A battery plant moves electrode rolls by crane and trolley, which damages rolls and blocks aisles. It needs an automated guided vehicle that carries a full roll by its shaft, and brings the shaft with the empty core back on the same trip. On other trips it carries a machine module on a flat surface. At its left flank it takes small hanging fixtures; the right flank needs the same lift, without a gripper.

Aisles are 2.5 m wide, so the vehicle can't turn in front of a machine. It must correct its own parking error before a handover. The hall is dry and indoors, and static charge must drain to the floor. People walk the same aisles.

The maker builds special machinery in small runs. It can't spread dedicated tooling over this volume, and a few fitters do all the assembly.

| Item | Target or limit |
|---|---|
| Volume | 30 a year |
| Cost to build | €120,000 |
| Roll | 1,500 kg, up to 700 mm diameter and 1,200 mm long |
| Roll shaft | 76.2 mm, with collars 100 × 12 mm at 2,160 mm centres |
| Shaft height at machines | 1,450 to 1,550 mm |
| Flat load | 1,000 kg, handed over at 730 to 980 mm |
| Fixture | 40 kg; lug 10 mm thick, two holes for 16 mm pins 27 mm apart, underside at 330 to 570 mm |
| Correction, roll | ±40 mm across |
| Correction, flat load | ±40 mm both ways, ±2.5° |
| Speed | 1 m/s |
| Running time | 7 h a charge |
| Size, lowered and unladen | 3,500 × 1,750 × 1,550 mm |
| Empty mass | 2,500 kg |
| Floor | uneven by ±5 mm |
| Charger on the left | two poles 345 mm apart, 168 mm above the floor |
| Safety | ISO 3691-4 |

## Design

**Two shafts side by side set the load case**

A full roll and an empty core travel together, so there are two shaft lines. I put them 870 mm apart, 435 mm either side of the middle; a 700 mm roll then stays clear of the other shaft. The price is an off-centre load. With the correction fully out, 1,500 kg acts 485 mm from the centre line.

At the mass limit the laden vehicle weighs 4,000 kg, and its centre of gravity moves 182 mm sideways (1,500 × 485 / 4,000). The castors stand at ±595 mm and trail by 45 mm. When all of them trail away from the load, as they can in sideways travel, each one on the loaded side carries about 4,000 × (640 + 182) / 1,190 / 2 = 1,380 kg, even without help from the drive wheels. On an uneven floor one castor can carry half of what the drive wheels leave: (4,000 − 1,325) / 2 = 1,340 kg, at the wheel load estimated below. I choose twin-wheel castors rated at 1,600 kg.

**A lift at each end, and another between**

One central lift could carry everything. But the off-centre roll tips it with 7.1 kN m, and arms 420 mm apart would see a couple of 17 kN, which lifts one side. So each end of the shaft gets its own portal tower, and the flat load gets a separate lift between them.

Each tower has two screws, at ±285 mm. One central screw would be cheaper, but the steered wheel and the hood lie under the portal. The screw would start at the arch, 510 mm up, instead of at the column foot at 210 mm. That makes the vehicle about 1,700 mm high, over the limit.

The near screw carries 7.36 kN × (0.5 + 485/570) = 9.9 kN, plus about 0.7 kN of moving frame. The drive gives 12 kN: a 750 W servo, a 10:1 gearbox and a 32 × 10 ball screw. The screw hangs in a bearing pair rated at 23 kN. Two 10 mm dowels on each side take the force from the drive seat into the walls, at 5.3 kN or 68 MPa each.

The posts run on size 30 rails, in seats milled after welding. The cross bar needs only 15 mm, because the beam's rail blocks never stand more than 73 mm inside the posts: 8.6 kN × 73 mm keeps it below 150 MPa.

**Holding the shaft**

Each beam is a 50 mm square bar with a cradle at each end. The polyurethane-lined seat is 9 mm deep and holds the shaft against 0.85 g sideways (24.6/29.1, from the seat's half width and the height of the shaft's axis above its edge). The collar drops into a 22 mm slot, so the roll can't slide lengthwise in a stop. A collar beside its slot would leave the roll free to slide, so a photoelectric switch on each cradle looks along the slot, 6 mm above its floor. Only a collar comes so low, as the shaft itself stays 13 mm up. The switch sees the collar 5 mm before the shaft meets its seat. If a load cell feels weight and its switch has seen no collar, the controller stops the lift. Each beam shifts ±50 mm on four rail blocks.

**Lifting the flat load from a shallow space**

A guided column like the towers' needs 250 mm of travel plus 328 mm over its two blocks, 578 mm in all. At the lowest handover only about 440 mm is free between the base and the table plate. A scissor fits.

Its arms are 900 mm between pivots and never go below 17°. There the screw pulls 3.2 times the lifted weight: 12.4 kN × 3.2 = 40 kN, against 48 kN from the drive. At 10° it would be 70 kN. The 40 × 10 screw is rated at 74 kN and its bearings at 91 kN. A thrust block and two ribs lead the pull back to the fixed pivots. Each 30 mm alloy pin overhangs by 15 mm to the middle of its arm. With the load shifted 50 mm sideways the worst pin carries 24 kN, and sees about 135 MPa.

Above the table plate lie a lengthwise slide, a cross slide and a slewing ring.

**Moving sideways in a narrow aisle**

Two fixed driven wheels would have to swing the vehicle round, which sweeps 3.5 m. Instead, two driven wheels steer ±120°, so the vehicle can travel sideways.

Each gives 175 N m on a 125 mm radius, or 1.4 kN. Rolling takes about 0.8 kN at 4,000 kg, which leaves 2 kN for 0.5 m/s². Steering has 250 N m; twisting a standing wheel needs about 90 N m (0.7 × 6.5 kN × 20 mm). The 6.5 kN of wheel load is an estimate.

Each module floats ±8 mm on four sprung posts, so that it keeps its grip where the floor under it lies up to 8 mm off the castors' level. Its traction cables lie in a spiral on a drum and pass down through the hollow ring.

**The same drives again and again**

The cost aim and the volume rule out patterns and moulds. The frame is S355: two box girders of 80 × 140 × 8 mm with laser-cut plates welded between. The table load and lift, 13.7 kN at the middle of 2.64 m, stress the girders to about 40 MPa. Covers are laser-cut sheet, bent on the brake. Seats are milled where rails and drives sit. The cable drums are printed in nylon.

Both steering joints and the table's turn share one ring, gear and motor. Both beam shifts, both table slides and both side lifts share one 400 W drive of 1.8 kN; the fixture with its carriage needs less than 1 kN.

**Fixture at the flank**

A carriage on the front tower travels 300 mm. Its two pins have cones that draw the lug's holes in from 5 mm off centre. The jaws are 34 mm apart, so the lug passes over the 14 mm pins with 5 mm to spare above and below. The right carriage is the same, without an arm.

**Power, cables and people**

Two packs of 51.2 V and 100 Ah stand before and behind the scissor, each under its own lid. Energy chains feed the cross bars and the table. Six safety scanners, bumper edges, deck mats and pinch edges cut the drives through two contactors in series. From 1 m/s the vehicle needs 0.18 m to react and 0.36 m to brake; with 0.25 m allowance that stays inside the 0.9 m field. A conductive strap trails on the floor.

With 0.5 m kept free on both sides, the vehicle would take 1.57 + 2 × 0.5 = 2.57 m of a 2.5 m aisle. So the scanners of each flank, left and right, have a docking field that ends at the machine's contour. Docked at either flank, the vehicle takes 1.57 + 0.5 = 2.07 m.

An energy chain moves 21 mm behind the tower hatches. Slots of 15 mm would admit a finger, so three of 5 mm take the place of each, with the same open area for the drives' cooling.

**Order of assembly and service**

Weld and coat the chassis. Fit the sensors, side decks, castors and corner pods. Lower the drive modules over their posts, then fit the batteries and the scissor. Panels and harness follow, then the hood and the table slides. The towers are built aside and bolted down, and the side carriages come last. Sheet doors open onto the electrics. A pin dropped through the table props the scissor for service.

**Check against the brief**

- Size: met, 3,152 × 1,572 × 1,402 mm.
- Empty mass: met by estimate, 2,200 kg; to be weighed.
- Roll load: met by calculation, 10.6 of 12 kN at the worst screw; to be proved at 1.1 times the load.
- Roll size: met. The length of 1,200 mm fits between the towers' walls, which stand 1,974 mm apart. The underside of a 700 mm roll clears the raised table by 49 mm.
- Shaft and collars: met. The cradles stand 2,160 mm apart, their seats fit a 76.2 mm shaft, and a 100 × 12 mm collar hangs 1 mm clear of the floor of its 22 mm slot.
- Shaft height: met, 1,408 to 1,603 mm. The machine's arms must reach about 350 mm in over the vehicle's flank.
- Flat load: met by calculation, 40 of 48 kN. Height: met, 714 to 1,007 mm between the limit switches.
- Fixture: height met; the lug's seat travels from 301 to 597 mm. The lug must reach about 100 mm inside the line of the side scanners to meet the inner pin.
- Correction: met, ±48 mm and ±3° within the controller's limits.
- Aisle: met for each single handover, by travelling sideways. To swap a core for a roll, the vehicle must turn round in between.
- Speed: met by calculation, 2,000 W / 6.4 N m / 32 × 0.125 m = 1.2 m/s.
- Running time: to be tested. 10.2 kWh × 0.85 / 1.2 kW gives 7.2 h.
- Floor: not met at the worst. A drive wheel 5 mm low between castors 5 mm high needs 10 mm of float, and up to 14 mm when the laden frame rocks onto three castors; it has 8 mm. The float must grow to at least 15 mm before release, unless the buyer can rule out such steps within the vehicle's length. The castors are unsprung, so to be tested.
- Charger: spacing and height met. Its poles must reach in over the side deck, to 429 mm from the vehicle's centre line.
- Static: to be tested.
- ISO 3691-4: not yet met. The stop for screws out of step comes first, then the tests.
- Cost: not costed. Parts and fitters' hours have to be priced against the €120,000 before release. Shared drives, cut plate and the absence of moulds serve it.

Weak spots:

- The rear cradles sit 155 mm higher than the front ones. The front lift makes this up, which leaves only 195 mm of level travel.
- The collars have 5 mm of play each way and the beams have no lengthwise correction, so the wheels must park that closely. If they don't, the lift stops under the shaft, and the vehicle has to park again.
- Each flank can reach only its own pair of cradles. After taking the core, the vehicle has to turn round at a crossing with at least 4.3 m of room before it delivers the roll: 3.5 m for its sweep, and 0.4 m of scanner field on each side. Is there such a crossing near each machine? If not, core and roll need separate trips.
- A tower's two screws are kept in step only electronically. If one fails, the other can wrench the cross bar under a roll, so both towers must stop as soon as the encoders of one pair differ by more than the bar can bear; that limit has to be worked out from the stiffness of bar and beam, and from how far the drives run on from 30 mm/s until their brakes hold.
- The cooling of the drives behind the narrow slots of the tower hatches has to be tested.

To the buyer: the model that follows doesn't yet have the stop for screws out of step, nor enough float in its drive modules for the worst floor. Both hold up its release.

design.py (build123d, millimetres) builds the pieces and their assembly, and ends with product, the parts list, where each made piece names the folder of its shop programs. Its other words: bodies: what moves as one, the first standing still; joins: how the copies of a body hold; joints: a tree, each at 0 in the pose drawn; stops: copies that meet at the end of a range; loops: pins that close a linkage; couples: gears, screws, belts and cables; rolls: how it runs on the floor; springs: their two ends; cables: drawn only; order: each copy with the way it comes from, and how far; show: about six seconds of the product at work; along: threaded on before the wire is fixed; slings: cloth or cord fast to two bodies; yearly: how many are made in a year; spec: the ratings, loads, sizes and flows of such a product; drives: what moves each axis; tools: tool points with their payload; tolerances: datums, sizes and fits that matter, by piece. Part 1 of 6:

FILE: design.py
"""Battery production transfer AGV: two portal lifts with trimming cradle beams, a scissor lift with a correcting table
two side carriages and two steered drive wheels. x runs across the vehicle, y along it (front at -y), z up."""

import functools
import math
from collections import defaultdict, namedtuple
from contextlib import contextmanager

from build123d import *


# ---------------------------------------------------------------- sizes: chassis and hood
SIDES = (-1, 1)
GIRDER_W, GIRDER_H, GIRDER_WALL = 80, 140, 8
GIRDER_Z, FRAME_END, SPINE_X, WALL = 38, 1500, 345, 10
BAY_X, BAY_Y = SPINE_X - GIRDER_W, 830  # room for scissor and batteries
FLOOR_X, DUCT_WAY_Z, CHARGE_WAY_Z, POD_WAY_Y, BAY_WAY_Y, MAT_WAY_Z, EDGE_WAY_X = 380, 157, 145, 1455, 545, 68, 70  # floor and cable ways
DECK_T, DECK_Z = 12, 190
UNDER_DECK = DECK_Z - DECK_T
WING_X, WING_Y, NOSE_X = 736, 1140, 535
NOSE_Y = FRAME_END + WALL
SIDE_DECK_X, SIDE_DECK_Z, SIDE_DECK_T, MAT_T = 660, 58, 6, 8
OUTRIGGER_Y, OUTRIGGER_END = (-780, 0, 780), 580
POD_T, POD_Z, POD_H, POD_ANGLE, POD_BACK, POD_STAY_Y = 4, 110, 164, 12, 1125, 1415
POD_VENT_Y, POD_VENT_PITCH, POD_VENT_SLANT = 1287, (87, 36), 20
LAMP_AT, LAMP_W, LAMP_H, SLIT_RISE = 145, 88, 60, 55
SCANNER_AT, SCANNER_W, SCANNER_Z = (700, 1443), 80, (-26, 69)  # a safety scanner of 80 x 80 x 95 looks out 46 above the middle of its base
SIDE_SCANNER_AT, NOSE_SCANNER_AT = (746, 104), (NOSE_Y + 10, 108)  # each mirror stands outside the skin, and looks along it
SCANNER_BRACKET_T, SCANNER_TONGUE_T, SCANNER_WAY_X, NOSE_WAY_X = 25, 9, -22, SCANNER_W / 2 + 3
CASTOR_AT, CASTOR_LID, CASTOR_LID_T, CASTOR_LID_SLOPE = (595, 1322), (200, 212), 35, 30
CASTOR_R, CASTOR_W, CASTOR_TRAIL, CASTOR_WHEEL_X, CASTOR_PLATE_T = 75, 50, 45, 35, 10  # twin wheels
STRAP_AT, STRAP_W, STRAP_T, STRAP_KNEE, STRAP_TAIL = (-70, 52), 25, 3, 25, 60  # the earthing strap hangs on the rear end plate
NOSE_HATCH_X, NOSE_HATCH_Y = 245, (-1490, -1380)  # service opening in the deck
SKIN, THIN = 3, 2
HOOD_X, HOOD_EAVE, HOOD_ROOF_X, HOOD_Z, HOOD_FOOT_X, HOOD_LIP_X = 315, 345, 260, 410, 343, 236
HOOD_Y, NOSE_BACK, LINK_L, LINK_Y = (-922, 1048), 1240, 124, -1176
LID_X, LID_WAIST, LID_Y, LID_Z = 258, 240, (850, 1270), HOOD_Z + SKIN
BELLOWS_SILL_Y, BATTERY_LID_Y = (575, 640), (642, LID_Y[0] - 2)
HOOD_HOLE_Y, HOOD_SLOT_Y = 680, -110
DOOR_Z, DOOR_H = 270, 140
FRONT_VENT, SIDE_FLAP, SIDE_DOOR, REAR_VENT = (-915, -457), (-351, -115), (-111, 453), (457, 1005)
VENT_Y, VENT_Z, VENT_D, VENT_PITCH, GRIP_Y, DOOR_SLOT_Y, ISOLATOR_Y = 771, 278, 33, (93, 33), 497, 49, -385
RECESS_Z, RECESS_X = (248, 386), (198, 224)
CONSOLE_X, CONSOLE_BACK, SCREEN_Z = 226, 1385, 318
BUTTON_X, BUTTON_Y, STOP_AT, SHOULDER_Y = (-125, -75, 40, 135, 185), 1465, (-185, 1440), 1470
WINDOW_Z, WINDOW_W, WINDOW_H = 133, 108, 114
BUMPER_X, BUMPER_Z, BUMPER_H, BUMPER_D = 750, 52, 40, 55
BUMPER_RAIL_H, BUMPER_RAIL_T, BUMPER_STAY_X, BUMPER_STAY_Z, BUMPER_STAY_T = 30, 8, (560, 730), 43, 8
CHARGE_Y, CHARGE_W, CHARGE_T, CHARGE_Z, CHARGE_OUT, CONTACT_Z = (255, -90), 135, 5, (74, 188), 95, 168
CONTACT_STEM, INSULATOR_X, LUG_T = 16, (-72, -32), 3
BOOM_AT, BOOM_Z, BOOM_END, BOOM_BAR = (-215, 1010), 692, 660, 20
CABLE_COVER_Y, CABLE_COVER_X, CABLE_COVER_W, CABLE_COVER_Z = (-1000, 1160), 190, 110, 472

# ---------------------------------------------------------------- sizes: running gear and slewing joints
MODULE_Y, WHEEL_R, WHEEL_W, SWING_R = 1100, 125, 80, 255
MODULE_Z, SLEW_FLOOR, RING_SEAT, CARRIED_T = 313, 15, 5, 12  # a ring lies in a recess of a plate of 20
MODULE_TOP = MODULE_Z + SLEW_FLOOR
GUIDE_AT, GUIDE_D, GUIDE_PLAY, FLOAT, SPRING_L = (205, 235), 25, 0.1, 8, 66
BEARER_Z, POST_SEAT, GUIDE_TUBE_D, GUIDE_SPIGOT_D, GUIDE_BUSH_D, GUIDE_BUSH_L = (43, 73), 20, 42.4, 40, 28, 30
GUIDE_FOOT, GUIDE_TUBE_Z, GUIDE_TOP = BEARER_Z[1] - POST_SEAT, BEARER_Z[1] + FLOAT, MODULE_TOP + SPRING_L
DRUM_R, TRAY_R, TRAY_Z, SPIRAL_R = 56, 125, MODULE_TOP + 6, (119, 62)  # the traction cables lie in a spiral on a drum
CHEEK_X, CHEEK_T, FORK_Y, HUB_D, WELD_GAP_Y = 45, 15, 120, 140, 78
RING_BORE, RING_OD, RING_H, RING_PITCH_D = 115, 240, 28, 178  # crossed roller ring
RING_RECESS, END_WASHER_T, LIMITER = RING_OD + 0.15, 5, (8.6, 11, 11, 14.5, 1.5)  # limiter: bore, outside, length and flange
GEAR_MODULE, GEAR_TEETH, PINION_TEETH, GEAR_T, GEAR_BORE, BACKLASH = 3, 96, 20, 15, 90, 0.15
GEAR_Z, PINION_SHAFT, PINION_HUB, PINION_SEAT_Z = RING_H + 2, 20, 36, 37
GEARBOX_Z, GEARBOX_W, GEARBOX_PILOT, GEARBOX_PCD, GEARBOX_SHAFT_L = -4, 90, 70, 100, 40  # planetary gearbox of size 90
SLEW_STOP_R, STEER_END, TURN_END = 165, 122, 4  # the controller stays within 120 and 3 degrees
GEAR_CENTRES = GEAR_MODULE * (GEAR_TEETH + PINION_TEETH) / 2
CARRIED_Z = GEAR_Z + GEAR_T
FORK_Z = MODULE_Z - CARRIED_Z - CARRIED_T

# ---------------------------------------------------------------- sizes: rails and ball screw drives
Rail = namedtuple("Rail", "w h pitch bolt sink block_w block_l top gap holes deep")
RAIL_25 = Rail(23, 22, 60, 6, 9, 48, 84, 40, 5.5, 35, 8)  # profile rail size 25, block 40 high and tapped M6 x 8
RAIL_30 = Rail(28, 26, 80, 8, 12, 60, 98, 45, 6, 40, 10)  # profile rail size 30, block 45 high and tapped M8 x 10
LIFT_TAIL_D, SIDE_TAIL_D = 47, 32  # seats of the 6204 and the 6002
SEAT_CUT, SEAT_PLAY, MILL_R, DOWEL_D, DOWEL_L = 2, 4, 10.5, 10, 30  # milled seats of rails and drives
STOP_D, STOP_H, LIFT_BUFFER_H = 24, 30, 13  # steel end stop, and the buffer on a lift nut
NUT_PLAY, BUSH_TIGHT, RUBBER_TIGHT = 0.5, 0.03, 0.6  # on the diameter; a ball nut is aligned in its bore before its screws are drawn tight
KEYS = {17: (5, 5, 3), 20: (6, 6, 3.5), 25: (8, 7, 4), 32: (10, 8, 5)}  # DIN 6885 by shaft: width, height, depth in the shaft
RISER_W, RISER_H, SLIDE = 50, 28, 50
SHORT_RAIL_L = RAIL_25.block_l + 2 * SLIDE
STAGE_GAP = RISER_H - SEAT_CUT + RAIL_25.top
Ball = namedtuple("Ball", "d lead nut_d nut_l flange_d flange_t flat nut_pcd nut_bolt journal end safety_nut", defaults=[0])
Mount = namedtuple("Mount", "bore depth flange flange_t pcd bolt w length motor_face pilot motor_pcd shaft shaft_l coupling_d")
BALL_20, MOUNT_20 = Ball(20, 4, 36, 50, 58, 10, 44, 47, 6, 15, 12), Mount(40, 17, 52, 15, 50, 5, 60, 70, 70, 50, 70, 14, 26, 32)
BALL_32, MOUNT_32 = Ball(32, 10, 50, 85, 80, 14, 62, 65, 8, 20, 17, 13), Mount(57, 32, 68, 22, 70, 6, 90, 90, 110, 70, 100, 20, 38, 50)
BALL_40, MOUNT_40 = Ball(40, 10, 63, 125, 93, 14, 70, 78, 8, 30, 25, 30), Mount(90, 32, 110, 30, 120, 10, 130, 140, 140, 110, 145, 32, 50, 65)
LOCK_NUT_T, AXIS_H, NUT_BLOCK_L, NUT_AT, SHORT_THREAD = 10, 31, 40, 112, 160
NUT_BOLT_AT, BASE_BOLT, SPIGOT_D, SPIGOT_L = 29, 22, MOUNT_32.pilot - 0.04, 5

# ---------------------------------------------------------------- sizes: towers (y from the middle of the column foot)
TOWER_Y, LIFT = 1080, 350
COLUMN_X, COLUMN_T, COLUMN_Y, COLUMN_TOP = 420, 20, (-22, 150), 945
COLUMN_MID, COLUMN_FACE = sum(COLUMN_Y) / 2, COLUMN_X - COLUMN_T
BASE_T, GUSSET_T, FOOT_HOLE_AT, FOOT_HOLE_D = 20, 10, (49, 262), 34
GUSSET_HOLES = ((162, 232), (126, 316))
BASE_Z = DECK_Z + BASE_T
FRONT_T, BACK_T, TOWER_TOP, TOWER_STEP_X = 8, 6, 988, 267
FRONT_Y, BACK_Y = COLUMN_Y[0] - FRONT_T, COLUMN_Y[1] + BACK_T
ARCH = ((322, 420), (220, 510))
HATCH_X, HATCH_Z, HATCH_SLOT_Z, HATCH_SLOT_PITCH = 212, (598, 899), 650, 40
GUARD_X, GUARD_Z, GUARD_GAP, GUARD_POST_AT = 82, (662, 938), 40, (72, (670, 790, 928))
FRONT_HOLES, STOP_BUTTON_Z, STOP_BUTTON_WALL = ((262, 938), (50, 555)), 580, 5
SIGHT_X, SIGHT_Z, SIGHT_W, SIGHT_T = 350, (385, 905), 54, 20
COLUMN_SLOT_Y, COLUMN_SLOT_Z, COLUMN_SLITS, COLUMN_SLOT = 18, (640, 680, 720), ((-4.5, 433), (-4.5, 888), (38, 908)), (54, 15)
COLUMN_HOLES = (96, (422, 779, 853))
COLUMN_LINER_W, COLUMN_LINER_Z = 78, (222, 940)  # between the rails it shuts the column's openings; beside a rail they leave 8, too little for a finger
LIFT_RAIL_Y, LIFT_RAIL_Z, LIFT_RAIL_L, LIFT_BLOCK_Z = (COLUMN_MID - 54, COLUMN_MID + 54), 580, 678, (290, 520)
POST_T, POST_Z = 19, (BASE_Z + STOP_H, 975)  # plate of 20, ground flat for the blocks
POST_CLAMP = (0, COLUMN_MID, 907)
LIFT_RAIL_X = COLUMN_FACE + SEAT_CUT
POST_X = LIFT_RAIL_X - RAIL_30.top - POST_T
COLUMN_DOWEL_Z, SEAT_DOWEL_X = (380, 780), 268
LIFT_SCREW_X, SEAT_Z, SEAT_T, LIFT_NUT_Z, LIFT_BRACKET_H = 285, 785, 20, 239, 58
LIFT_BEARING_Z = SEAT_Z - MOUNT_32.length
LIFT_THREAD = LIFT_BEARING_Z - MOUNT_32.flange_t - 2 - (BASE_Z - 2)
GROMMET_D, SLEEVE_D = 20, 9  # holes for cable bushes
LIMIT_X, LOW_LIMIT_X, LIMIT_H, LIMIT_PAD_T, SIDE_WAY_AT = 320, 327, 16, 10, (200, 903)  # each switch senses the nut bracket across 2 to 3 mm
TOWER_FLOOR_Z, TIE_AT, TIE_BAR = 535, (145, 928), 20
CROSS_T, CROSS_X, CROSS_Y, HEAD_Y = 15, 422, 84, 91.5
HEAD_EDGE_Z, PINCH_EDGE_X = COLUMN_TOP + 4, 322  # only the soft edge comes nearer than 30 to the tower's shoulder
HEAD_SLOT_Z, HEAD_HOLE_AT = 983, (402, 32, 1008)
PINCH_EDGE_W, PINCH_EDGE_H, TRIM_COVER_X, TRIM_SCREW_X = 10, 20, (-205, 70), (-190, -62, 40)
CROSS_Z = POST_Z[1] + CROSS_T
BEAM_Y, BEAM_BAR, TRIM_BLOCK_AT, TRIM_DRIVE_X = COLUMN_MID, 50, (325, 57), 145
FOOT_T, CELL_X, CELL_H, PAD_T = 14, 350, 32, 15  # the foot is ground from plate of 15
FOOT_Z = CROSS_Z + STAGE_GAP
PAD_Z = FOOT_Z + FOOT_T + CELL_H
Beam = namedtuple("Beam", "half rise block_l block_h shoulder")
FRONT_BEAM, REAR_BEAM = Beam(484, 0, 112, 35, ((112, 35), (96, 57))), Beam(535, 55, 140, 135, ((140, 113), (120, 135), (78, 157)))
CHEEK_H, FINGER_T, KNEE_R = 22, 6, 200
COLLAR_SENSOR_H = 6  # it looks along the collar's slot, so high above the floor that only a collar comes in its way
ROLL_X, SEAT_DEPTH, ROLL_SHAFT_D, LINER_T, COLLAR_SLOT = 435, 9, 76.2, 3, 22  # for a 3 inch roll shaft with collars of 100 x 12

# ---------------------------------------------------------------- sizes: side carriages (the left one)
MAST_X, MAST_T, MAST_Y, MAST_W, MAST_Z = 493, 15, -914, 130, (290, 985)
MAST_FACE, MAST_BRACKET_Z, MAST_HOLE_Z, MAST_HOLE_PITCH = MAST_X + MAST_T, (505, 877), 445, 28
SIDE_LIFT, SIDE_RAIL_Y, SIDE_SCREW_Y, SIDE_BLOCK_Z = 300, MAST_Y + 36, MAST_Y - 30, (670, 790)
SIDE_RAIL_L = SIDE_BLOCK_Z[1] - SIDE_BLOCK_Z[0] + RAIL_25.block_l + SIDE_LIFT
SIDE_RAIL_Z = (sum(SIDE_BLOCK_Z) - SIDE_LIFT) / 2
SIDE_DRIVE_Z, SIDE_NUT_AT, SIDE_THREAD = 905, 255, 560
SIDE_FOOT_Z = SIDE_DRIVE_Z - MOUNT_20.flange_t - 2 - SIDE_THREAD
CARRIAGE_T, CARRIAGE_W, CARRIAGE_Z = 15, 144, (605, 955)
CARRIAGE_X = MAST_FACE + STAGE_GAP + CARRIAGE_T
CARRIAGE_BACK = MAST_Y + CARRIAGE_W / 2
SIDE_COVER_T, CHEVRON_Z, EAR_Z = 6, (640, 720, 800, 880), 1098
CHEVRON_X = 548
ARM_T, ARM_ROOT, ARM_REACH, ARM_SLOPE, JAW_Z, JAW_H, JAW_T = 15, (594, 828), 168, 31, (566, 666), 66, 54
LOCATOR_D, LOCATOR_TIP, LOCATOR_H, LOCATOR_LAND, LOCATOR_SHANK, LOCATOR_TIGHT = 16, 6, 14, 4, 16, 0.02  # its cone draws a hole in from 5 off centre

# ---------------------------------------------------------------- sizes: centre lift and table
LIFT_BASE_Z, PIVOT_Y, PIVOT_Z, TOP_PIVOT_Z = 58, 400, 138, 705
SCISSOR_L, SCISSOR_W, SCISSOR_T, INNER_X, PIVOT_GAP, TABLE_LIFT = 900, 80, 25, 170, 2.5, 300
OUTER_X = INNER_X + SCISSOR_T + PIVOT_GAP
SCISSOR_ANGLE = math.degrees(math.asin((TOP_PIVOT_Z - PIVOT_Z) / SCISSOR_L))
SLIDER_Y = PIVOT_Y - SCISSOR_L * math.cos(math.radians(SCISSOR_ANGLE))
SLIDER_TRAVEL = round(math.sqrt(SCISSOR_L ** 2 - (TOP_PIVOT_Z - PIVOT_Z - TABLE_LIFT) ** 2) - PIVOT_Y + SLIDER_Y, 1)
SLIDER_W, LOW_RAIL_X, HIGH_RAIL_X, SLIDER_RAIL_L = 60, 85, 100, SLIDER_TRAVEL + RAIL_25.block_l
PIN_D, PIN_PLAY, PIN_GROOVE, BUSH_D, BRACE_AT = 30, 0.05, (26, 9), 36, 675
PIVOT_BOSS_D, PIVOT_BOSS_L = 50, 25  # it lengthens an overhung pin's seat in a lug or an arm
PIN_SEAT, PIN_GROOVE_AT, PIN_GRIP = SCISSOR_T + PIVOT_BOSS_L, SCISSOR_T + PIVOT_BOSS_L / 2, SCISSOR_T + PIVOT_GAP + 0.5  # from the seat's mouth
LOCK_D, LOCK_L, LOCK_X, LOCK_PARK_Y, LOCK_BOSS = 20, 80, 50, -540, (48, 30)  # service lock of the scissor
LOCK_Y = SLIDER_Y - SLIDER_W / 2 - LOCK_D / 2 - 3
SLIDER_H, SLIDER_STOP_X, SLIDER_STOP_L = 100, 135, 46
SLIDER_LIMIT_X, SWITCH_BAR = 45, 20  # just before each stop, a switch senses the lower slider's edge across 2 mm
CENTRE_DRIVE_Y, CENTRE_THREAD = -170, 345
RIB_X, RIB_T, RIB_TOP, LUG_TIE_Y, LUG_TIE_TOP, THRUST_BLOCK_L = 92, 20, 208, PIVOT_Y + PIVOT_BOSS_D / 2, 128, 44  # the screw's 40 kN go from housing to lugs through these
TABLE_X, TABLE_Y, TABLE_T, TABLE_Z, SKIRT_TOP = 370, 602, 12, 790, 836
UNDER_TABLE = TABLE_Z - TABLE_T
BELLOWS_X, BELLOWS_Y, PLEAT_DEPTH, PLEATS = 255, 610, 17, 12
LONG_BLOCK_AT, CROSS_BLOCK_AT, LONG_DRIVE_Y, CROSS_DRIVE_X = (300, 170), (220, 105), -170, 90
LONG_Z, LONG_T, LONG_SKIM = TABLE_Z + STAGE_GAP, 14, 1  # plate of 15, skimmed where the blocks lie
MID_Z = LONG_Z + LONG_T + STAGE_GAP
MID_X, MID_Y, TOP_X, TOP_Y, LOBE_Y = 372, 350, 380, 328, 165
TURN_Z = MID_Z - SEAT_CUT + SLEW_FLOOR
TOP_Z = TURN_Z + CARRIED_Z + CARRIED_T
TOP_PAD_AT, TOP_PAD_W, TOP_PAD_T = (270, 220), 150, 3
DISC_Y, DISC_Z, DISC_D, DISC_T = 447, 900, 64, 20
CAMERA_AT, CAMERA_L, CAMERA_TILT, CAMERA_EAR_T, CAMERA_FOOT_Z = (-434, -220, 822), 180, 20, 4, 812

# ---------------------------------------------------------------- sizes: electrics
BATTERY_Y, BATTERY_SIZE, BATTERY_FOOT_T = 734, (450, 180, 290), 6  # clear of table and bellows: with lid and boom off it lifts straight out
PANEL_X, PANEL_Y, PANEL_TOP, DEVICE_Z, BOARD_Y = 241, 520, 345, 270, 195
RIGHT_DEVICES = {-400: "Fused isolator", -240: "Fuse box", -120: "Main contactor", -40: "Main contactor", 80: "Servo drive", 240: "Servo drive", 400: "Servo drive"}  # by their place along the panel
LEFT_DEVICES = {-460: "Wireless unit", -335: "Voltage converter", -225: "Branch fuse box", -100: "Vehicle controller", 50: "Safety controller", 350: "Braking resistor", 470: "Charging contactor"}
TOWER_DRIVE_AT, PLUG_Y, SOCKET_PITCH, SOCKET_Z = (110, 680), 46, 26, 26  # M12 sockets with room for their plugs' nuts
Sockets = namedtuple("Sockets", "rows columns feed_d")
NOSE_SOCKETS, POWER_SOCKETS = Sockets((-1, 0, 1), (-2, -1, 0, 1, 2), 0), Sockets((-0.5, 0.5), (-3.25, -2.25, -1.25, 1.25, 2.25, 3.25), 23)  # in pitches
SAFETY_SOCKETS = NOSE_SOCKETS._replace(rows=(-0.5, 0.5))
Chain = namedtuple("Chain", "wall y r rise screw_z top")  # an energy chain hangs in a U from a wall to the plate that it feeds, which rises so far
CHAIN_W, CHAIN_H, CHAIN_WALL, CHAIN_TAB, CHAIN_LINK, CHAIN_FLANGE_T, CHAIN_SPARE = 30, 23, 3, 25, 40, 6, 15
CHAIN_ROOM = 20  # between the table chain's moving leg and a lead that passes it
TOWER_CHAIN, TABLE_CHAIN = Chain(TIE_AT[0] - TIE_BAR / 2, 6, 60, LIFT, TIE_AT[1], POST_Z[1]), Chain(PANEL_X - SKIN, 500, 80, 0, 370, UNDER_TABLE)
BOARD_W, BOARD_H, BOARD_T, BOARD_HOLES, BOARD_HOLE_D, SPACER_L = 140, 80, 1.6, (130, 70), 3.2, 10
BOARD_PLUGS = {"supply": -53, "safety controller": -29, "drives": -4, "contactor A": 20, "contactor B": 46}

# ---------------------------------------------------------------- features
PX, NX, PY, NY, UP, DOWN = (1, 0, 0), (-1, 0, 0), (0, 1, 0), (0, -1, 0), (0, 0, 1), (0, 0, -1)
CUT, LEAD_IN, CENTRE = Mode.SUBTRACT, 0.5, [(0, 0, 0)]
FOOTED = (Align.CENTER, Align.CENTER, Align.MIN)
PITCH = {3: 0.5, 4: 0.7, 5: 0.8, 6: 1, 8: 1.25, 10: 1.5, 12: 1.75, 16: 2, 20: 2.5}
CLEARANCE = {3: 3.4, 4: 4.5, 5: 5.5, 6: 6.6, 8: 9, 10: 11, 12: 13.5, 16: 17.5}
COUNTERBORE = {4: 8, 5: 10, 6: 11, 8: 15, 10: 18, 12: 20, 16: 26}
CAP, BUTTON, SUNK, SET = "ISO4762", "ISO7380", "ISO10642", "ISO4026"
SCREW_NAMES = {CAP: "Cap screw", BUTTON: "Button screw", SUNK: "Countersunk screw", SET: "Set screw"}


def pm(size, about=0):
    """Two places, evenly to both sides."""
    return about - size, about + size


def grid(xs, ys, zs):
    each = [v if isinstance(v, (tuple, list)) else (v,) for v in (xs, ys, zs)]
    return [(x, y, z) for x in each[0] for y in each[1] for z in each[2]]


def circle(pcd, count, z, start=45):
    return [(pcd / 2 * math.cos(a), pcd / 2 * math.sin(a), z) for a in (math.radians(start + 360 * k / count) for k in range(count))]


def both(half):
    """An outline from its right half."""
    return [*half, *[(-u, v) for u, v in half[::-1] if u]]


def aimed(point, way):
    return Location(Plane(point, z_dir=way))


def frame(origin, x, z):
    return Location(Plane(origin, x_dir=x, z_dir=z))


def spot(place, point=(0, 0, 0)):
    return tuple((place * Pos(*point)).position)


def heading(place, way):
    return tuple((place * Pos(*way)).position - place.position)


def across(axis, at):
    """The sketch plane square to an axis: (y, z) on "x", (x, z) on "y", (x, y) on "z"."""
    return {"x": Plane.YZ.offset(at), "y": Plane.XZ.offset(-at), "z": Plane.XY.offset(at)}[axis]


def pad(sketch, axis, span, mode=Mode.ADD):
    extrude(sketch, span[1] - span[0], dir={"x": PX, "y": PY, "z": UP}[axis], mode=mode)


def block(xs, ys, zs, mode=Mode.ADD):
    with Locations((min(xs), min(ys), min(zs))):
        Box(*(abs(b - a) for a, b in (xs, ys, zs)), align=Align.MIN, mode=mode)


def prism(axis, span, outline, radius=0, mode=Mode.ADD):
    """An outline with rounded corners, extruded along an axis."""
    with BuildSketch(across(axis, span[0]), mode=Mode.PRIVATE) as section:
        with BuildLine():
            FilletPolyline(*outline, radius=radius, close=True) if radius else Polyline(*outline, close=True)
        make_face()
    pad(section.sketch, axis, span, mode)


def plate(axis, span, us, vs, radius=0, mode=Mode.ADD):
    prism(axis, span, [(us[0], vs[0]), (us[1], vs[0]), (us[1], vs[1]), (us[0], vs[1])], radius, mode)


def slots(axis, span, centres, length, width, angle=0):
    with BuildSketch(across(axis, span[0]), mode=Mode.PRIVATE) as section:
        with Locations(*centres):
            SlotOverall(length, width, rotation=angle)
    pad(section.sketch, axis, span, CUT)


def folded(axis, span, line, t):
    """Sheet of thickness t along a middle line, bent at each corner with an inside radius of t."""
    points = [Vector(*p) for p in line]
    runs = [(b - a).normalized() for a, b in zip(points, points[1:])]
    lefts = [Vector(-r.Y, r.X) for r in runs]
    mitres = [lefts[0], *((a + b) / (1 + a.dot(b)) for a, b in zip(lefts, lefts[1:])), lefts[-1]]
    turns = [math.copysign(1, a.cross(b).Z) for a, b in zip(runs, runs[1:])]
    with BuildSketch(across(axis, span[0]), mode=Mode.PRIVATE) as section:
        skins = {s: [p + m * (s * t / 2) for p, m in zip(points, mitres)] for s in SIDES}
        with BuildLine():
            Polyline(*skins[1], *skins[-1][::-1], close=True)
        make_face()
        for s in SIDES:
            for corner, turn in zip(skins[s][1:], turns):
                fillet(section.vertices().sort_by_distance(corner)[0], t if turn == s else 2 * t)
    pad(section.sketch, axis, span)


def rods(points, way, d, length, mode=Mode.ADD):
    with Locations(*[aimed(p, way) for p in points]):
        Cylinder(d / 2, length, align=FOOTED, mode=mode)


def holes(points, way, d, depth):
    rods(points, way, d, depth, CUT)


def lead_ins(points, way, d):
    with Locations(*[aimed(p, way) for p in points]):
        Cone(d / 2 + LEAD_IN, d / 2, LEAD_IN, align=FOOTED, mode=CUT)


def seats(points, way, d, depth):
    """Bores that fit, each with a lead-in at its mouth."""
    holes(points, way, d, depth)
    lead_ins(points, way, d)


def disc(d, z0, z1, mode=Mode.ADD):
    rods([(0, 0, min(z0, z1))], UP, d, abs(z1 - z0), mode)


def turned(profile):
    """A profile of (radius, z), revolved about z."""
    with BuildSketch(Plane.XZ, mode=Mode.PRIVATE) as section:
        with BuildLine():
            Polyline(*profile, close=True)
        make_face()
    revolve(section.sketch, Axis.Z)


class Screws:
    """A pattern of screws: where the heads bear, the way the shanks point, and the grip from the head to the tapped face.

    A screw is locked if its grip is too short to keep a preload, or if it turns or shakes with the wheels."""

    def __init__(self, kind, d, length, grip, points, way, lock=False):
        self.kind, self.d, self.length, self.grip, self.lock = kind, d, length, grip, lock or grip < d
        self.seats = [(tuple(p), tuple(way)) for p in points]
        self.name = f"{SCREW_NAMES.get(kind)} M{d}x{length}" + ", thread lock" * self.lock

    def at(self, *places):
        moved = Screws(self.kind, self.d, self.length, self.grip, [], UP, self.lock)
        moved.seats = [(spot(place, p), heading(place, way)) for place in places for p, way in self.seats]
        return moved

    def where(self, wanted):
        some = self.at()
        some.seats = [seat for seat in self.seats if wanted(seat[0])]
        return some

    def facing(self):
        """The same pattern, and its mirror image about the XZ plane."""
        pair = self.at(HERE)
        pair.seats += [((x, -y, z), (u, -v, w)) for (x, y, z), (u, v, w) in self.seats]
        return pair

    def along(self, depth):
        return [aimed(Vector(p) + Vector(way) * depth, way) for p, way in self.seats]

    def threads(self, depth=None):
        """The tapped holes of a bought part."""
        depth = depth or self.length - self.grip + 2 * PITCH[self.d]
        return [thread(False, self.d, PITCH[self.d], spot(place), spot(place, (0, 0, depth))) for place in self.along(self.grip)]


def thread(male, d, pitch, start, end):
    return {"male": male, "d": d, "pitch": pitch, "from": [round(v, 3) for v in start], "to": [round(v, 3) for v in end]}


def clear(*patterns, sunk=0):
    """Clearance holes, with their countersinks, or with counterbores that are sunk so deep."""
    for screws in patterns:
        with Locations(*screws.along(0)):
            Cylinder(CLEARANCE[screws.d] / 2, screws.grip, align=FOOTED, mode=CUT)
            if screws.kind == SUNK:
                Cone(1.12 * screws.d, screws.d / 2, 0.62 * screws.d, align=FOOTED, mode=CUT)
        if sunk:
            with Locations(*screws.along(-sunk)):
                Cylinder(COUNTERBORE[screws.d] / 2, sunk, align=FOOTED, mode=CUT)


def tap(*patterns, through=0):
    """Tapped holes through a wall of that thickness, or blind with the tap drill's run-out."""
    for screws in patterns:
        pitch = PITCH[screws.d]
        depth = through or math.ceil(screws.length - screws.grip + 1.6 * pitch)
        with Locations(*screws.along(screws.grip)):
            Cylinder(screws.d / 2, depth, align=FOOTED, mode=CUT)
            if not through:
                Cylinder(round(screws.d - pitch + 0.01, 1) / 2, depth + math.ceil(1.6 * pitch), align=FOOTED, mode=CUT)


def ream(*patterns):
    """Holes for dowels, which are reamed through both pieces at assembly."""
    for dowels in patterns:
        with Locations(*dowels.along(0)):
            Cylinder(dowels.d / 2, dowels.length + 3, align=FOOTED, mode=CUT)


Seat = namedtuple("Seat", "place xs ys depth", defaults=[SEAT_CUT])  # a milled pocket whose floor is z = 0 of its place


def datum_seat(place, length, width):
    """A seat with a datum edge at -y, which the part is pushed against."""
    return Seat(place, pm(length / 2 + MILL_R), (-width / 2, width / 2 + SEAT_PLAY))


def milled(*pockets):
    for seat in pockets:
        with BuildSketch(Plane(seat.place), mode=Mode.PRIVATE) as floor:
            with Locations((sum(seat.xs) / 2, sum(seat.ys) / 2)):
                RectangleRounded(seat.xs[1] - seat.xs[0], seat.ys[1] - seat.ys[0], MILL_R)
        extrude(floor.sketch, seat.depth, dir=heading(seat.place, UP), mode=CUT)


def teeth(count):
    """The outline of a spur gear with 20 degree involute teeth; one tooth lies on +x."""
    pressure, r = math.radians(20), GEAR_MODULE * count / 2
    base, tip, root = r * math.cos(pressure), r + GEAR_MODULE, r - 1.25 * GEAR_MODULE
    involute = lambda a: math.tan(a) - a
    half = lambda q: (math.pi * GEAR_MODULE / 2 - BACKLASH) / (2 * r) + involute(pressure) - involute(math.acos(min(base / q, 1)))
    polar = lambda q, a: (q * math.cos(a), q * math.sin(a))
    start, step, edges = max(base, root), 2 * math.pi / count, []
    for a in (k * step for k in range(count)):
        for s in SIDES:
            edges.append(Edge.make_three_point_arc(*(polar(q, a + s * half(q)) for q in (start, r, tip))))
            if start > root:
                edges.append(Edge.make_line(polar(root, a + s * half(start)), polar(start, a + s * half(start))))
        edges.append(Edge.make_three_point_arc(*(polar(tip, a + s * half(tip)) for s in (-1, 0, 1))))
        edges.append(Edge.make_three_point_arc(polar(root, a + half(start)), polar(root, a + step / 2), polar(root, a + step - half(start))))
    return Face(Wire(edges))


# ---------------------------------------------------------------- places of the sub-assemblies
HERE, HALF_TURN = Location(), Rot(0, 0, 180)
ENDS = (HERE, HALF_TURN)  # front end and rear end; right side and left side
PODS = [Pos(0, 0, POD_Z) * turn * Pos(0, 0, -POD_Z) for turn in (HERE, Rot(0, 180, 0), Rot(180, 0, 0), HALF_TURN)]
POD_FACE = Pos(NOSE_X + 1, -NOSE_Y - SKIN, POD_Z) * Rot(0, 0, POD_ANGLE)  # x along the slanted face, y inward
SHOULDER = math.atan2(HOOD_X - SKIN / 2 - HOOD_ROOF_X, HOOD_Z - SKIN / 2 - HOOD_EAVE)
SHOULDERS = [aimed((s * (HOOD_X - SKIN / 2 + HOOD_ROOF_X) / 2, -SHOULDER_Y, (HOOD_EAVE + HOOD_Z - SKIN / 2) / 2), (s * math.cos(SHOULDER), 0, math.sin(SHOULDER))) * Pos(0, 0, SKIN / 2) for s in SIDES]
CASTORS = [Pos(*p) for p in grid(pm(CASTOR_AT[0]), pm(CASTOR_AT[1]), 0)]
SCANNERS = [Pos(s * SCANNER_AT[0], -SCANNER_AT[1], UNDER_DECK) for s in SIDES]
SCANNER_BRACKET = Pos(SIDE_SCANNER_AT[0], SCANNER_BRACKET_T - WING_Y, SIDE_SCANNER_AT[1])
NOSE_SCANNER = Pos(0, SCANNER_W / 2 - NOSE_SCANNER_AT[0], NOSE_SCANNER_AT[1]) * HALF_TURN  # like a bracket's place, it lies on the scanner's back
ON_BRACKET = Pos(0, SCANNER_W / 2, 0)
CHARGERS = [Pos(-SPINE_X, y, 0) for y in CHARGE_Y]
CONTACT = frame((INSULATOR_X[0], 0, CONTACT_Z), DOWN, NX)
BATTERIES = [end * Pos(0, -BATTERY_Y, 0) for end in ENDS]
MODULE = Pos(0, -MODULE_Y, 0)
GUIDES = [Pos(*p) for p in grid(pm(GUIDE_AT[0]), pm(GUIDE_AT[1]), 0)]
STEER_SLEW, TABLE_SLEW = Pos(0, 0, MODULE_Z) * Rot(0, 180, 0), Pos(0, 0, TURN_Z)
SLEW_MOTOR = Pos(0, GEAR_CENTRES, GEARBOX_Z)
SLEW_STOP = Pos(0, -SLEW_STOP_R, CARRIED_Z) * Rot(180, 0, 0)  # on the part that turns
CABLE_CLAMPS = [turn * Pos(95, -SPIRAL_R[0], MODULE_TOP) for turn in ENDS]  # of the front module, and of the rear one
PINION = Pos(0, GEAR_CENTRES, 0) * Rot(0, 0, 180 / PINION_TEETH)
AXLE = frame((0, 0, WHEEL_R), PY, PX)
TOWERS = [Pos(0, s * TOWER_Y, 0) for s in SIDES]
COLUMNS = (HERE, Pos(0, 2 * COLUMN_MID, 0) * HALF_TURN)  # right, left
BEAM_ENDS = (HERE, Pos(0, 2 * BEAM_Y, 0) * HALF_TURN)
COLLAR_SENSOR = frame((-FINGER_T, 0, COLLAR_SENSOR_H), PY, NX)  # on a cradle's finger, from the floor of the slot
LIFT_RAILS = [frame((LIFT_RAIL_X, y, LIFT_RAIL_Z), UP, NX) for y in LIFT_RAIL_Y]
LIFT_BLOCKS = [frame((LIFT_RAIL_X, y, z), UP, NX) for y in LIFT_RAIL_Y for z in LIFT_BLOCK_Z]
LIFT_DRIVE = frame((LIFT_SCREW_X, COLUMN_MID, LIFT_BEARING_Z), PY, DOWN)  # z runs from the motor to the tip of each screw
LIFT_NUT_AT = LIFT_BEARING_Z - LIFT_NUT_Z
TRIM_PAIR = [Pos(TRIM_BLOCK_AT[0], y, CROSS_Z - SEAT_CUT) for y in pm(TRIM_BLOCK_AT[1], BEAM_Y)]  # side by side, they take the roll's tipping moment
TRIM_RAILS = [end * rail for end in BEAM_ENDS for rail in TRIM_PAIR]
TRIM_DRIVE = frame((TRIM_DRIVE_X, BEAM_Y, CROSS_Z + AXIS_H), PY, PX)
STOP_BUTTON = aimed((COLUMN_X, COLUMN_MID, STOP_BUTTON_Z), PX)
COLUMN_CLAMPS = [(0, y - 3, z) for y, z in ((FOOT_HOLE_AT[0] + FOOT_HOLE_D / 2, FOOT_HOLE_AT[1]), (COLUMN_SLOT_Y + COLUMN_SLOT[0] / 2, COLUMN_SLOT_Z[0]), (COLUMN_SLITS[2][0] + COLUMN_SLOT[1] / 2, COLUMN_SLITS[2][1]))]
LONG_CLAMPS = grid(pm(LONG_BLOCK_AT[0] + 12), pm(50), LONG_Z + LONG_T)
THRUST_CLAMPS = grid(pm(60), CENTRE_DRIVE_Y - THRUST_BLOCK_L + 14, LIFT_BASE_Z + RIB_T)
BASE_CLAMPS = [(310, 0, BASE_Z), (380, 130, BASE_Z)]
BOARD_POSTS = [*grid(pm(BOARD_HOLES[0] / 2), pm(BOARD_HOLES[1] / 2), 0), (0, 18, 0)]
TOWER_DRIVES = [frame((s * TOWER_DRIVE_AT[0], COLUMN_Y[1], TOWER_DRIVE_AT[1]), PX, NY) for s in SIDES]
MASTS = (HERE, Pos(0, 2 * MAST_Y, 0) * HALF_TURN)  # left, right
SIDE_RAIL = frame((SEAT_CUT - MAST_FACE, SIDE_RAIL_Y, SIDE_RAIL_Z), UP, NX)
SIDE_BLOCKS = [frame((SEAT_CUT - MAST_FACE, SIDE_RAIL_Y, z), UP, NX) for z in SIDE_BLOCK_Z]
SIDE_DRIVE = frame((-MAST_FACE - AXIS_H, SIDE_SCREW_Y, SIDE_DRIVE_Z), NY, DOWN)
SIDE_FOOT = SIDE_DRIVE * Pos(0, 0, SIDE_DRIVE_Z - SIDE_FOOT_Z)
CENTRE_DRIVE = frame((0, CENTRE_DRIVE_Y, PIVOT_Z), PX, NY)
CENTRE_NUT_AT = CENTRE_DRIVE_Y - SLIDER_Y + SLIDER_W / 2
LOW_RAILS, HIGH_RAILS = ([frame((x, SLIDER_Y - SLIDER_TRAVEL / 2, z), PY, way) for x in pm(half)] for half, z, way in ((LOW_RAIL_X, LIFT_BASE_Z - SEAT_CUT, UP), (HIGH_RAIL_X, UNDER_TABLE + SEAT_CUT, DOWN)))
SLIDER_LIMITS = [frame((s * SLIDER_LIMIT_X, y, LIFT_BASE_Z + SWITCH_BAR), PY, UP) for s, y in zip(SIDES, pm((SLIDER_TRAVEL + SLIDER_W) / 2, SLIDER_Y - SLIDER_TRAVEL / 2))]
LONG_RAILS = [frame((x, s * LONG_BLOCK_AT[1], TABLE_Z - SEAT_CUT), (0, s, 0), UP) for x in pm(LONG_BLOCK_AT[0]) for s in SIDES]
CROSS_RAILS = [frame((s * CROSS_BLOCK_AT[0], y, LONG_Z + LONG_T - SEAT_CUT), (s, 0, 0), UP) for y in pm(CROSS_BLOCK_AT[1]) for s in SIDES]
LONG_DRIVE = frame((0, LONG_DRIVE_Y, TABLE_Z + AXIS_H), NX, PY)
CROSS_DRIVE = frame((CROSS_DRIVE_X, 0, LONG_Z + LONG_T + AXIS_H), PY, PX)
ON_RISER = Pos(0, 0, RISER_H)
RISER_STOP, LIFT_STOP = Pos(-(SHORT_RAIL_L + STOP_D) / 2, SEAT_PLAY / 2, RISER_H), Pos(POST_X + STOP_D / 2 + 1, COLUMN_MID, BASE_Z)
SIDE_STOPS = [SIDE_RAIL * Pos(x, SEAT_PLAY / 2, 0) for x in pm((SIDE_RAIL_L + STOP_D) / 2)]
CAMERA = Pos(*CAMERA_AT) * Rot(0, CAMERA_TILT, 0)
RIGHT_PLACES, LEFT_PLACES, (BOARD,) = ([frame((PANEL_X, y, DEVICE_Z), PY, PX) for y in ys] for ys in (RIGHT_DEVICES, LEFT_DEVICES, [BOARD_Y]))
NOSE_BOX, SAFETY_BOX = frame((-160, -FRAME_END, 110), UP, PY), frame((160, -FRAME_END, 148), UP, PY)
TOWER_BOX, TABLE_BOX = frame((0, COLUMN_Y[1], 921), UP, NY), frame((0, 400, TABLE_Z), PY, UP)
LIMITS = (Pos(LOW_LIMIT_X, COLUMN_MID + 56, BASE_Z + LIMIT_PAD_T), frame((LIMIT_X, COLUMN_Y[1], LIFT_NUT_Z + LIFT + LIFT_BRACKET_H), UP, NY))


def flipped(z):
    """A flat plate turned over for the left side."""
    return Pos(0, 0, 2 * z) * Rot(0, 180, 0)


def cradle(beam):
    """The foot of a cradle block's inner face."""
    return Pos(beam.half - beam.block_l, BEAM_Y, PAD_Z + PAD_T + beam.rise + BEAM_BAR)


def seat_at(beam):
    """From a cradle block's inner face to the roll's shaft, which lies in line through both towers."""
    return ROLL_X - beam.half + beam.block_l


def slew_stops(end):
    """The two stops that the one on the turning part meets, at -end and +end degrees."""
    return [Rot(0, 0, s * (end + 2 * math.degrees(math.asin(STOP_D / 2 / SLEW_STOP_R)))) * Pos(0, -SLEW_STOP_R, RING_SEAT) for s in SIDES]


def chain_legs(chain):
    """x of the fixed leg, and of the moving one."""
    return chain.wall - CHAIN_H / 2, chain.wall - CHAIN_H / 2 - 2 * chain.r


def chain_bend(chain):
    """z of the bend's centre. It rises half as far as the plate, and at the top some straight chain is still left under the anchor's rigid link."""
    return chain.screw_z - CHAIN_TAB - CHAIN_LINK - CHAIN_SPARE - chain.rise / 2


def chain_anchor(chain):
    return Pos(chain.wall, chain.y, chain.screw_z)


def chain_head(chain):
    return Pos(chain_legs(chain)[1], chain.y, chain.top)


# ---------------------------------------------------------------- milled seats
def housing_seat(drive, mount, low):
    return datum_seat(drive * frame((0, -low - SEAT_CUT, -mount.length / 2), UP, PY), mount.length, mount.w)


def riser_seat(rail):
    return datum_seat(rail * Pos(-STOP_D / 2, 0, 0), SHORT_RAIL_L + STOP_D, RISER_W)


def gearbox_seat(slew):
    return Seat(slew * SLEW_MOTOR * Rot(180, 0, 0), pm(GEARBOX_W / 2 + 2), pm(GEARBOX_W / 2 + 2), SLEW_FLOOR + GEARBOX_Z)


def slide_seats(drive, blocks, z, along, depth):
    """Under a slide, for its nut block and its four rail blocks."""
    nut = spot(drive, (0, 0, NUT_AT - NUT_BLOCK_L / 2))
    return [Seat(frame((*nut[:2], z), along, DOWN), pm(NUT_BLOCK_L / 2 + MILL_R), pm(32), depth),
            *[Seat(frame(p, along, DOWN), pm(RAIL_25.block_l / 2 + MILL_R), pm(RAIL_25.block_w / 2 + 2), depth) for p in grid(*map(pm, blocks), z)]]


def collar_slot(beam):
    return Seat(Pos(0, 0, beam.block_h), (-2 * MILL_R, beam.block_l + 2 * MILL_R), pm(COLLAR_SLOT / 2), CHEEK_H)


OPEN = 60  # a seat that reaches this far runs out over the edge
SCANNER_TONGUE = Seat(frame((0, -SCANNER_TONGUE_T, 0), PX, NY), (WING_X - 1 - SIDE_SCANNER_AT[0], OPEN), pm(OPEN), SCANNER_BRACKET_T - SCANNER_TONGUE_T)  # it reaches over the pod's edge
COLUMN_SEATS = [datum_seat(rail, LIFT_RAIL_L, RAIL_30.w) for rail in LIFT_RAILS]
LEFT_COLUMN_SEATS = [seat._replace(place=frame((-LIFT_RAIL_X, y, LIFT_RAIL_Z), DOWN, PX)) for seat, y in zip(COLUMN_SEATS, LIFT_RAIL_Y)]
RISER_TOP = Seat(ON_RISER, pm(SHORT_RAIL_L / 2 + OPEN), (-RAIL_25.w / 2, OPEN))
CROSS_BAR_SEATS = [housing_seat(TRIM_DRIVE, MOUNT_20, AXIS_H), *[Seat(rail, (-SHORT_RAIL_L / 2 - STOP_D - MILL_R, SHORT_RAIL_L / 2 + OPEN), ys)
                                                                for rail, ys in zip(TRIM_RAILS, 2 * [(-OPEN, RISER_W / 2), (-RISER_W / 2, OPEN)])]]
MAST_SEATS = [datum_seat(SIDE_RAIL, SIDE_RAIL_L + STOP_D + 6, RAIL_25.w), housing_seat(SIDE_DRIVE, MOUNT_20, AXIS_H)._replace(xs=(-OPEN, MOUNT_20.length / 2 + MILL_R), ys=(-MOUNT_20.w / 2, OPEN))]
CENTRE_SEAT = housing_seat(CENTRE_DRIVE, MOUNT_40, PIVOT_Z - LIFT_BASE_Z)._replace(xs=(-MOUNT_40.length / 2 - MILL_R, MOUNT_40.length / 2))  # it ends at the thrust block
CENTRE_RELIEF = CENTRE_SEAT._replace(xs=(MOUNT_40.length / 2 - 2 * MILL_R - 3, MOUNT_40.length / 2), ys=pm(MOUNT_40.w / 2 + MILL_R))  # for the housing's corners
LIFT_BASE_SEATS = [CENTRE_SEAT, CENTRE_RELIEF, *[datum_seat(rail, SLIDER_RAIL_L, RAIL_25.w) for rail in LOW_RAILS]]
UNDER_TABLE_SEATS = [datum_seat(rail, SLIDER_RAIL_L, RAIL_25.w) for rail in HIGH_RAILS]
TABLE_SEATS = [housing_seat(LONG_DRIVE, MOUNT_20, AXIS_H), *map(riser_seat, LONG_RAILS)]
LONG_SLIDE_SEATS = [housing_seat(CROSS_DRIVE, MOUNT_20, AXIS_H), *map(riser_seat, CROSS_RAILS)]
UNDER_LONG_SEATS = slide_seats(LONG_DRIVE, LONG_BLOCK_AT, LONG_Z, PY, LONG_SKIM)
CROSS_SLIDE_SEATS = [gearbox_seat(TABLE_SLEW), *slide_seats(CROSS_DRIVE, CROSS_BLOCK_AT, MID_Z, PX, SEAT_CUT)]


# ---------------------------------------------------------------- screw patterns
def rail_screws(rail, length, screw_l, riser=0):
    count = int((length - 24) // rail.pitch) + 1
    return Screws(CAP, rail.bolt, screw_l, rail.h - rail.sink + riser, [(rail.pitch * (k - (count - 1) / 2), 0, rail.h - rail.sink) for k in range(count)], DOWN)


def block_screws(rail, length, grip, kind=CAP):
    """They end at least 1 short of the bottom of the block's blind holes."""
    assert length - grip <= rail.deep - 1
    return Screws(kind, rail.bolt, length, grip, grid(pm(rail.holes / 2), pm(rail.holes / 2), rail.top + grip), DOWN)


def nut_screws(ball):
    return Screws(CAP, ball.nut_bolt, ball.flange_t // 5 * 5 + 10 + 5 * (ball.nut_bolt > 6), ball.flange_t, circle(ball.nut_pcd, 4, ball.flange_t), DOWN)


def bearing_screws(mount):
    return Screws(CAP, mount.bolt, round((mount.flange_t + 1.8 * mount.bolt) / 5) * 5, mount.flange_t, circle(mount.pcd, 4, mount.flange_t), DOWN)


def pin_screw(point, way):
    """The set screw that stands in the groove of a pivot pin, from the point on the pin's axis."""
    return Screws(SET, 8, 16, 0, [Vector(point) - Vector(way) * (PIN_GROOVE[0] / 2 + 16)], way)


def slider_pin_screws(x, z):
    return pin_screw((0, SLIDER_Y, z), PY).at(*[Pos(v, 0, 0) for v in pm(x - PIVOT_GAP - PIN_GROOVE_AT)])


def door_screws(span):
    return Screws(BUTTON, 5, 8, THIN, grid(HOOD_X + THIN, (span[0] + 10, span[1] - 10), pm(DOOR_H / 2 - 22, DOOR_Z)), NX)


def hood_screws(ys, xs=pm(331)):
    return Screws(BUTTON, 6, 12, SKIN, grid(xs, ys, DECK_Z + SKIN), DOWN)


def box_half(sockets):
    return SOCKET_PITCH * (sockets.columns[-1] + 0.5)

def box_screws(sockets):
    return Screws(CAP, 4, 8, 4, grid(0, pm(box_half(sockets) + 8), 4), DOWN)


def chain_head_screws(t):
    return Screws(CAP, 5, 20, t, grid(pm(23), 0, t), DOWN)


def cradle_screws(beam):
    return Screws(CAP, 10, 40 if beam.block_h < 50 else 100, 22 if beam.block_h < 50 else 82, grid((28, 53), 0, 22 if beam.block_h < 50 else 82), DOWN)


SIDE_DECK_SCREWS = Screws(SUNK, 6, 16, SIDE_DECK_T, grid((400, 550), OUTRIGGER_Y, SIDE_DECK_Z + SIDE_DECK_T), DOWN)
CASTOR_SCREWS = Screws(SUNK, 10, 60, CASTOR_LID_T + CASTOR_PLATE_T, grid(pm(52.5), pm(40), DECK_Z + CASTOR_LID_T), DOWN)  # castor plate 140 x 110, holes 105 x 80
LIFTING_EYE = Screws(None, 20, CASTOR_LID_T, 0, [(0, 0, DECK_Z + CASTOR_LID_T)], DOWN)  # to hoist or tow: an eye bolt DIN 580 M20 seats on its collar, with 5 left under its shank of 30
CASTOR_LID_SCREWS = Screws(SUNK, 10, 45, CASTOR_LID_T, grid(pm(83), pm(68), DECK_Z + CASTOR_LID_T), DOWN, lock=True)
POD_WALL_SCREWS, POD_STAY_SCREWS = (Screws(BUTTON, 6, 12, POD_T, grid(WING_X + POD_T, -y, pm(50, POD_Z)), NX) for y in (WING_Y + WALL / 2, POD_STAY_Y))
POD_DECK_SCREWS = Screws(BUTTON, 6, 12, POD_T, grid(WING_X + POD_T, -POD_VENT_Y, pm(DECK_Z - DECK_T / 2 - POD_Z, POD_Z)), NX)  # a pod fits either way up, and its upper hole is used
LAMP_SCREWS = Screws(CAP, 4, 8, 4, grid(LAMP_AT - 57, POD_T + 4, pm(18)), NY)
SCANNER_SCREWS = Screws(SUNK, 4, 20, DECK_T, grid(pm(15), 0, DECK_T), DOWN)
SCANNER_BRACKET_SCREWS = Screws(CAP, 5, 35, SCANNER_BRACKET_T, grid(-54, 0, pm(16)), NY)
SIDE_SCANNER_SCREWS, NOSE_SCANNER_SCREWS = (Screws(CAP, 5, length, t, grid(0, -t, pm(16)), PY) for length, t in ((16, SCANNER_TONGUE_T), (10, SKIN)))
NOSE_BRACKET_SCREWS = Screws(CAP, 5, 12, SKIN, grid(pm(63), SKIN - FRAME_END, pm(16, NOSE_SCANNER_AT[1])), NY)
READER_SCREWS = Screws(CAP, 5, 12, 4, grid(pm(45, 150), 4 - FRAME_END, 85), NY)
STRAP_SCREW = Screws(BUTTON, 6, 12, STRAP_T, [(STRAP_AT[0], STRAP_T - FRAME_END, STRAP_AT[1])], NY)
BUMPER_SCREWS = Screws(SUNK, 6, 20, BUMPER_RAIL_T + SKIN, grid((-480, -240, 0, 240, 480), -NOSE_Y - SKIN - BUMPER_RAIL_T, BUMPER_Z), PY)
NOSE_SCREWS, LINK_SCREWS, HOOD_SCREWS = hood_screws((-1470, -1285)), hood_screws(pm(36, LINK_Y)), hood_screws((-830, -440, -120, 120, 270, 770, 830, 1010))
LID_SCREWS = Screws(BUTTON, 5, 8, SKIN, [*grid(pm(247), -880, LID_Z), *grid(pm(150), -1255, LID_Z)], DOWN)
BATTERY_LID_SCREWS = Screws(BUTTON, 5, 8, SKIN, grid(pm(247), (-820, -670), LID_Z), DOWN)
BELLOWS_FOOT_SCREWS = Screws(BUTTON, 5, 10, 2 * SKIN, grid(pm(247), pm(628), LID_Z + SKIN), DOWN)
BELLOWS_HEAD_SCREWS = Screws(CAP, 5, 20, TABLE_T, grid(pm(225), pm(580), TABLE_Z), DOWN)
CABLE_COVER_SCREWS = Screws(BUTTON, 5, 6, THIN, grid(pm(150), pm(CABLE_COVER_W / 2 + 13), LID_Z + THIN), DOWN)
BOOM_SCREWS = Screws(BUTTON, 5, 10, 6, grid(pm(14, BOOM_AT[0]), pm(52, BOOM_AT[1]), LID_Z + 6), DOWN)
DOORS = {"Front vent panel": FRONT_VENT, "Side flap": SIDE_FLAP, "Side door": SIDE_DOOR, "Rear vent panel": REAR_VENT}
SCREEN_SCREWS = Screws(BUTTON, 4, 8, THIN, grid(pm(37.5), -CONSOLE_BACK, pm(37.5, SCREEN_Z)), NY)  # VESA 75
CHARGE_SCREWS = Screws(CAP, 8, 16, CHARGE_T, grid(-CHARGE_T, pm(35), 120), PX)
CHARGE_BAR_SCREWS = Screws(BUTTON, 6, 20, CHARGE_T, [*grid((-62, -42), CHARGE_W / 2, CONTACT_Z), *grid((-84, -66), CHARGE_W / 2, 85)], NY).facing()
CONTACT_SCREW = Screws(CAP, 8, 16, LUG_T, [(0, 0, INSULATOR_X[0] - INSULATOR_X[1] - LUG_T)], UP)
BATTERY_SCREWS = Screws(CAP, 8, 16, BATTERY_FOOT_T, grid(pm(BATTERY_SIZE[0] / 2 - 14), pm(BATTERY_SIZE[1] / 2 - 14), GIRDER_Z + BATTERY_FOOT_T), DOWN)
PANEL_SCREWS = Screws(BUTTON, 6, 12, SKIN, grid(290, (-490, -160, 160, 490), DECK_Z + SKIN), DOWN)
DEVICE_SCREWS, NOSE_BOX_SCREWS, BOX_SCREWS = Screws(CAP, 4, 8, 4, grid(0, pm(50), 4), DOWN), box_screws(NOSE_SOCKETS), box_screws(POWER_SOCKETS)
LIMIT_SCREWS, LOW_LIMIT_SCREWS, SLIDER_LIMIT_SCREWS = (Screws(CAP, 4, 10 + t, 4 + t, grid(pm(16), 0, 4), DOWN) for t in (0, LIMIT_PAD_T, SWITCH_BAR))
SPACER_STUDS = Screws(None, 3, 5, 0, BOARD_POSTS, DOWN)
ANCHOR_SCREWS = Screws(BUTTON, 4, 8, CHAIN_WALL, grid(-CHAIN_WALL, pm(8), 0), PX)
BOARD_SCREWS = Screws(CAP, 3, 6, BOARD_T, [(x, y, SPACER_L + BOARD_T) for x, y, _ in BOARD_POSTS], DOWN)

GUIDE_FOOT_SCREW = Screws(CAP, 12, 35, GUIDE_FOOT - BEARER_Z[0], [(0, 0, BEARER_Z[0])], UP, lock=True)
GUIDE_CAP_SCREW = Screws(SUNK, 10, 30, 10, [(0, 0, GUIDE_TOP + 10)], DOWN, lock=True)
RING_OUTER_SCREWS = Screws(CAP, 8, 30, 19, circle(217, 12, 19, 0), DOWN)
RING_INNER_SCREWS = Screws(SUNK, 8, 45, CARRIED_Z + CARRIED_T - RING_H, circle(139, 6, CARRIED_Z + CARRIED_T, 0), DOWN, lock=True)
RING_HOLES = (HERE, Rot(0, 0, 30))  # of the inner ring's twelve holes, every second one holds the gear
DRUM_SCREWS = Screws(CAP, 8, 25, LIMITER[2] + LIMITER[4], circle(139, 3, MODULE_Z + LIMITER[2] + LIMITER[4], 90), DOWN, lock=True)
CABLE_CLAMP_SCREWS = Screws(CAP, 5, 35, 28, grid(0, pm(15), 28), DOWN)
SLEW_MOTOR_SCREWS = Screws(CAP, 8, 25, RING_SEAT - GEARBOX_Z, circle(GEARBOX_PCD, 4, RING_SEAT - GEARBOX_Z), DOWN, lock=True)
PINION_SCREW = Screws(SUNK, 6, 20, PINION_SEAT_Z + END_WASHER_T - GEARBOX_Z - GEARBOX_SHAFT_L, [(0, 0, PINION_SEAT_Z + END_WASHER_T)], DOWN, lock=True)  # with its washer it holds the pinion on the shaft's shoulder
HUB_SCREWS = Screws(CAP, 8, 25, 12, circle(162, 6, CHEEK_X + CHEEK_T + 12, 0), DOWN, lock=True)
WHEEL_SCREWS = Screws(CAP, 10, 30, 16, circle(90, 6, -WHEEL_W / 2, 0), UP, lock=True)

SMALL_MOTOR_SCREWS = Screws(CAP, 5, 16, 7, circle(MOUNT_20.motor_pcd, 4, -MOUNT_20.motor_face - 7), UP)
LIFT_MOTOR_SCREWS = Screws(CAP, 8, 120, MOUNT_32.motor_face, circle(MOUNT_32.motor_pcd, 4, 0), DOWN)
LIFT_HOUSING_SCREWS = Screws(CAP, 8, 30, SEAT_T, grid(pm(55), 0, -MOUNT_32.motor_face), UP)
STOP_SCREW = Screws(CAP, 10, 30, STOP_H - 11, [(0, 0, STOP_H - 11)], DOWN, lock=True)
CENTRE_MOTOR_SCREWS = Screws(CAP, 8, 30, 15, circle(MOUNT_40.motor_pcd, 4, -MOUNT_40.motor_face - 15), UP)
CENTRE_HOUSING_SCREWS = Screws(SUNK, 12, 40, LIFT_BASE_Z - GIRDER_Z - SEAT_CUT, grid(pm(50), GIRDER_Z - PIVOT_Z, (-40, -70, -100)), PY)
SIDE_FOOT_SCREWS = Screws(CAP, 6, 25, MAST_T, grid(pm(BASE_BOLT), -AXIS_H - MAST_T, 10), PY)


def housing_screws(t):
    """Through a base plate of thickness t into a small drive housing."""
    return Screws(CAP, 6, 25 if t > 12 else 20, t - SEAT_CUT, grid(pm(BASE_BOLT), -AXIS_H - t, (-22, -48)), PY)


def nut_block_screws(grip):
    return Screws(CAP, 6, 25 if grip > 12 else 20, grip, grid(pm(BASE_BOLT), STAGE_GAP - AXIS_H + grip, -NUT_BOLT_AT), NY)


TOWER_FOOT_SCREWS = Screws(CAP, 12, 35, BASE_T, grid((362, 395), pm(178), BASE_Z), DOWN)
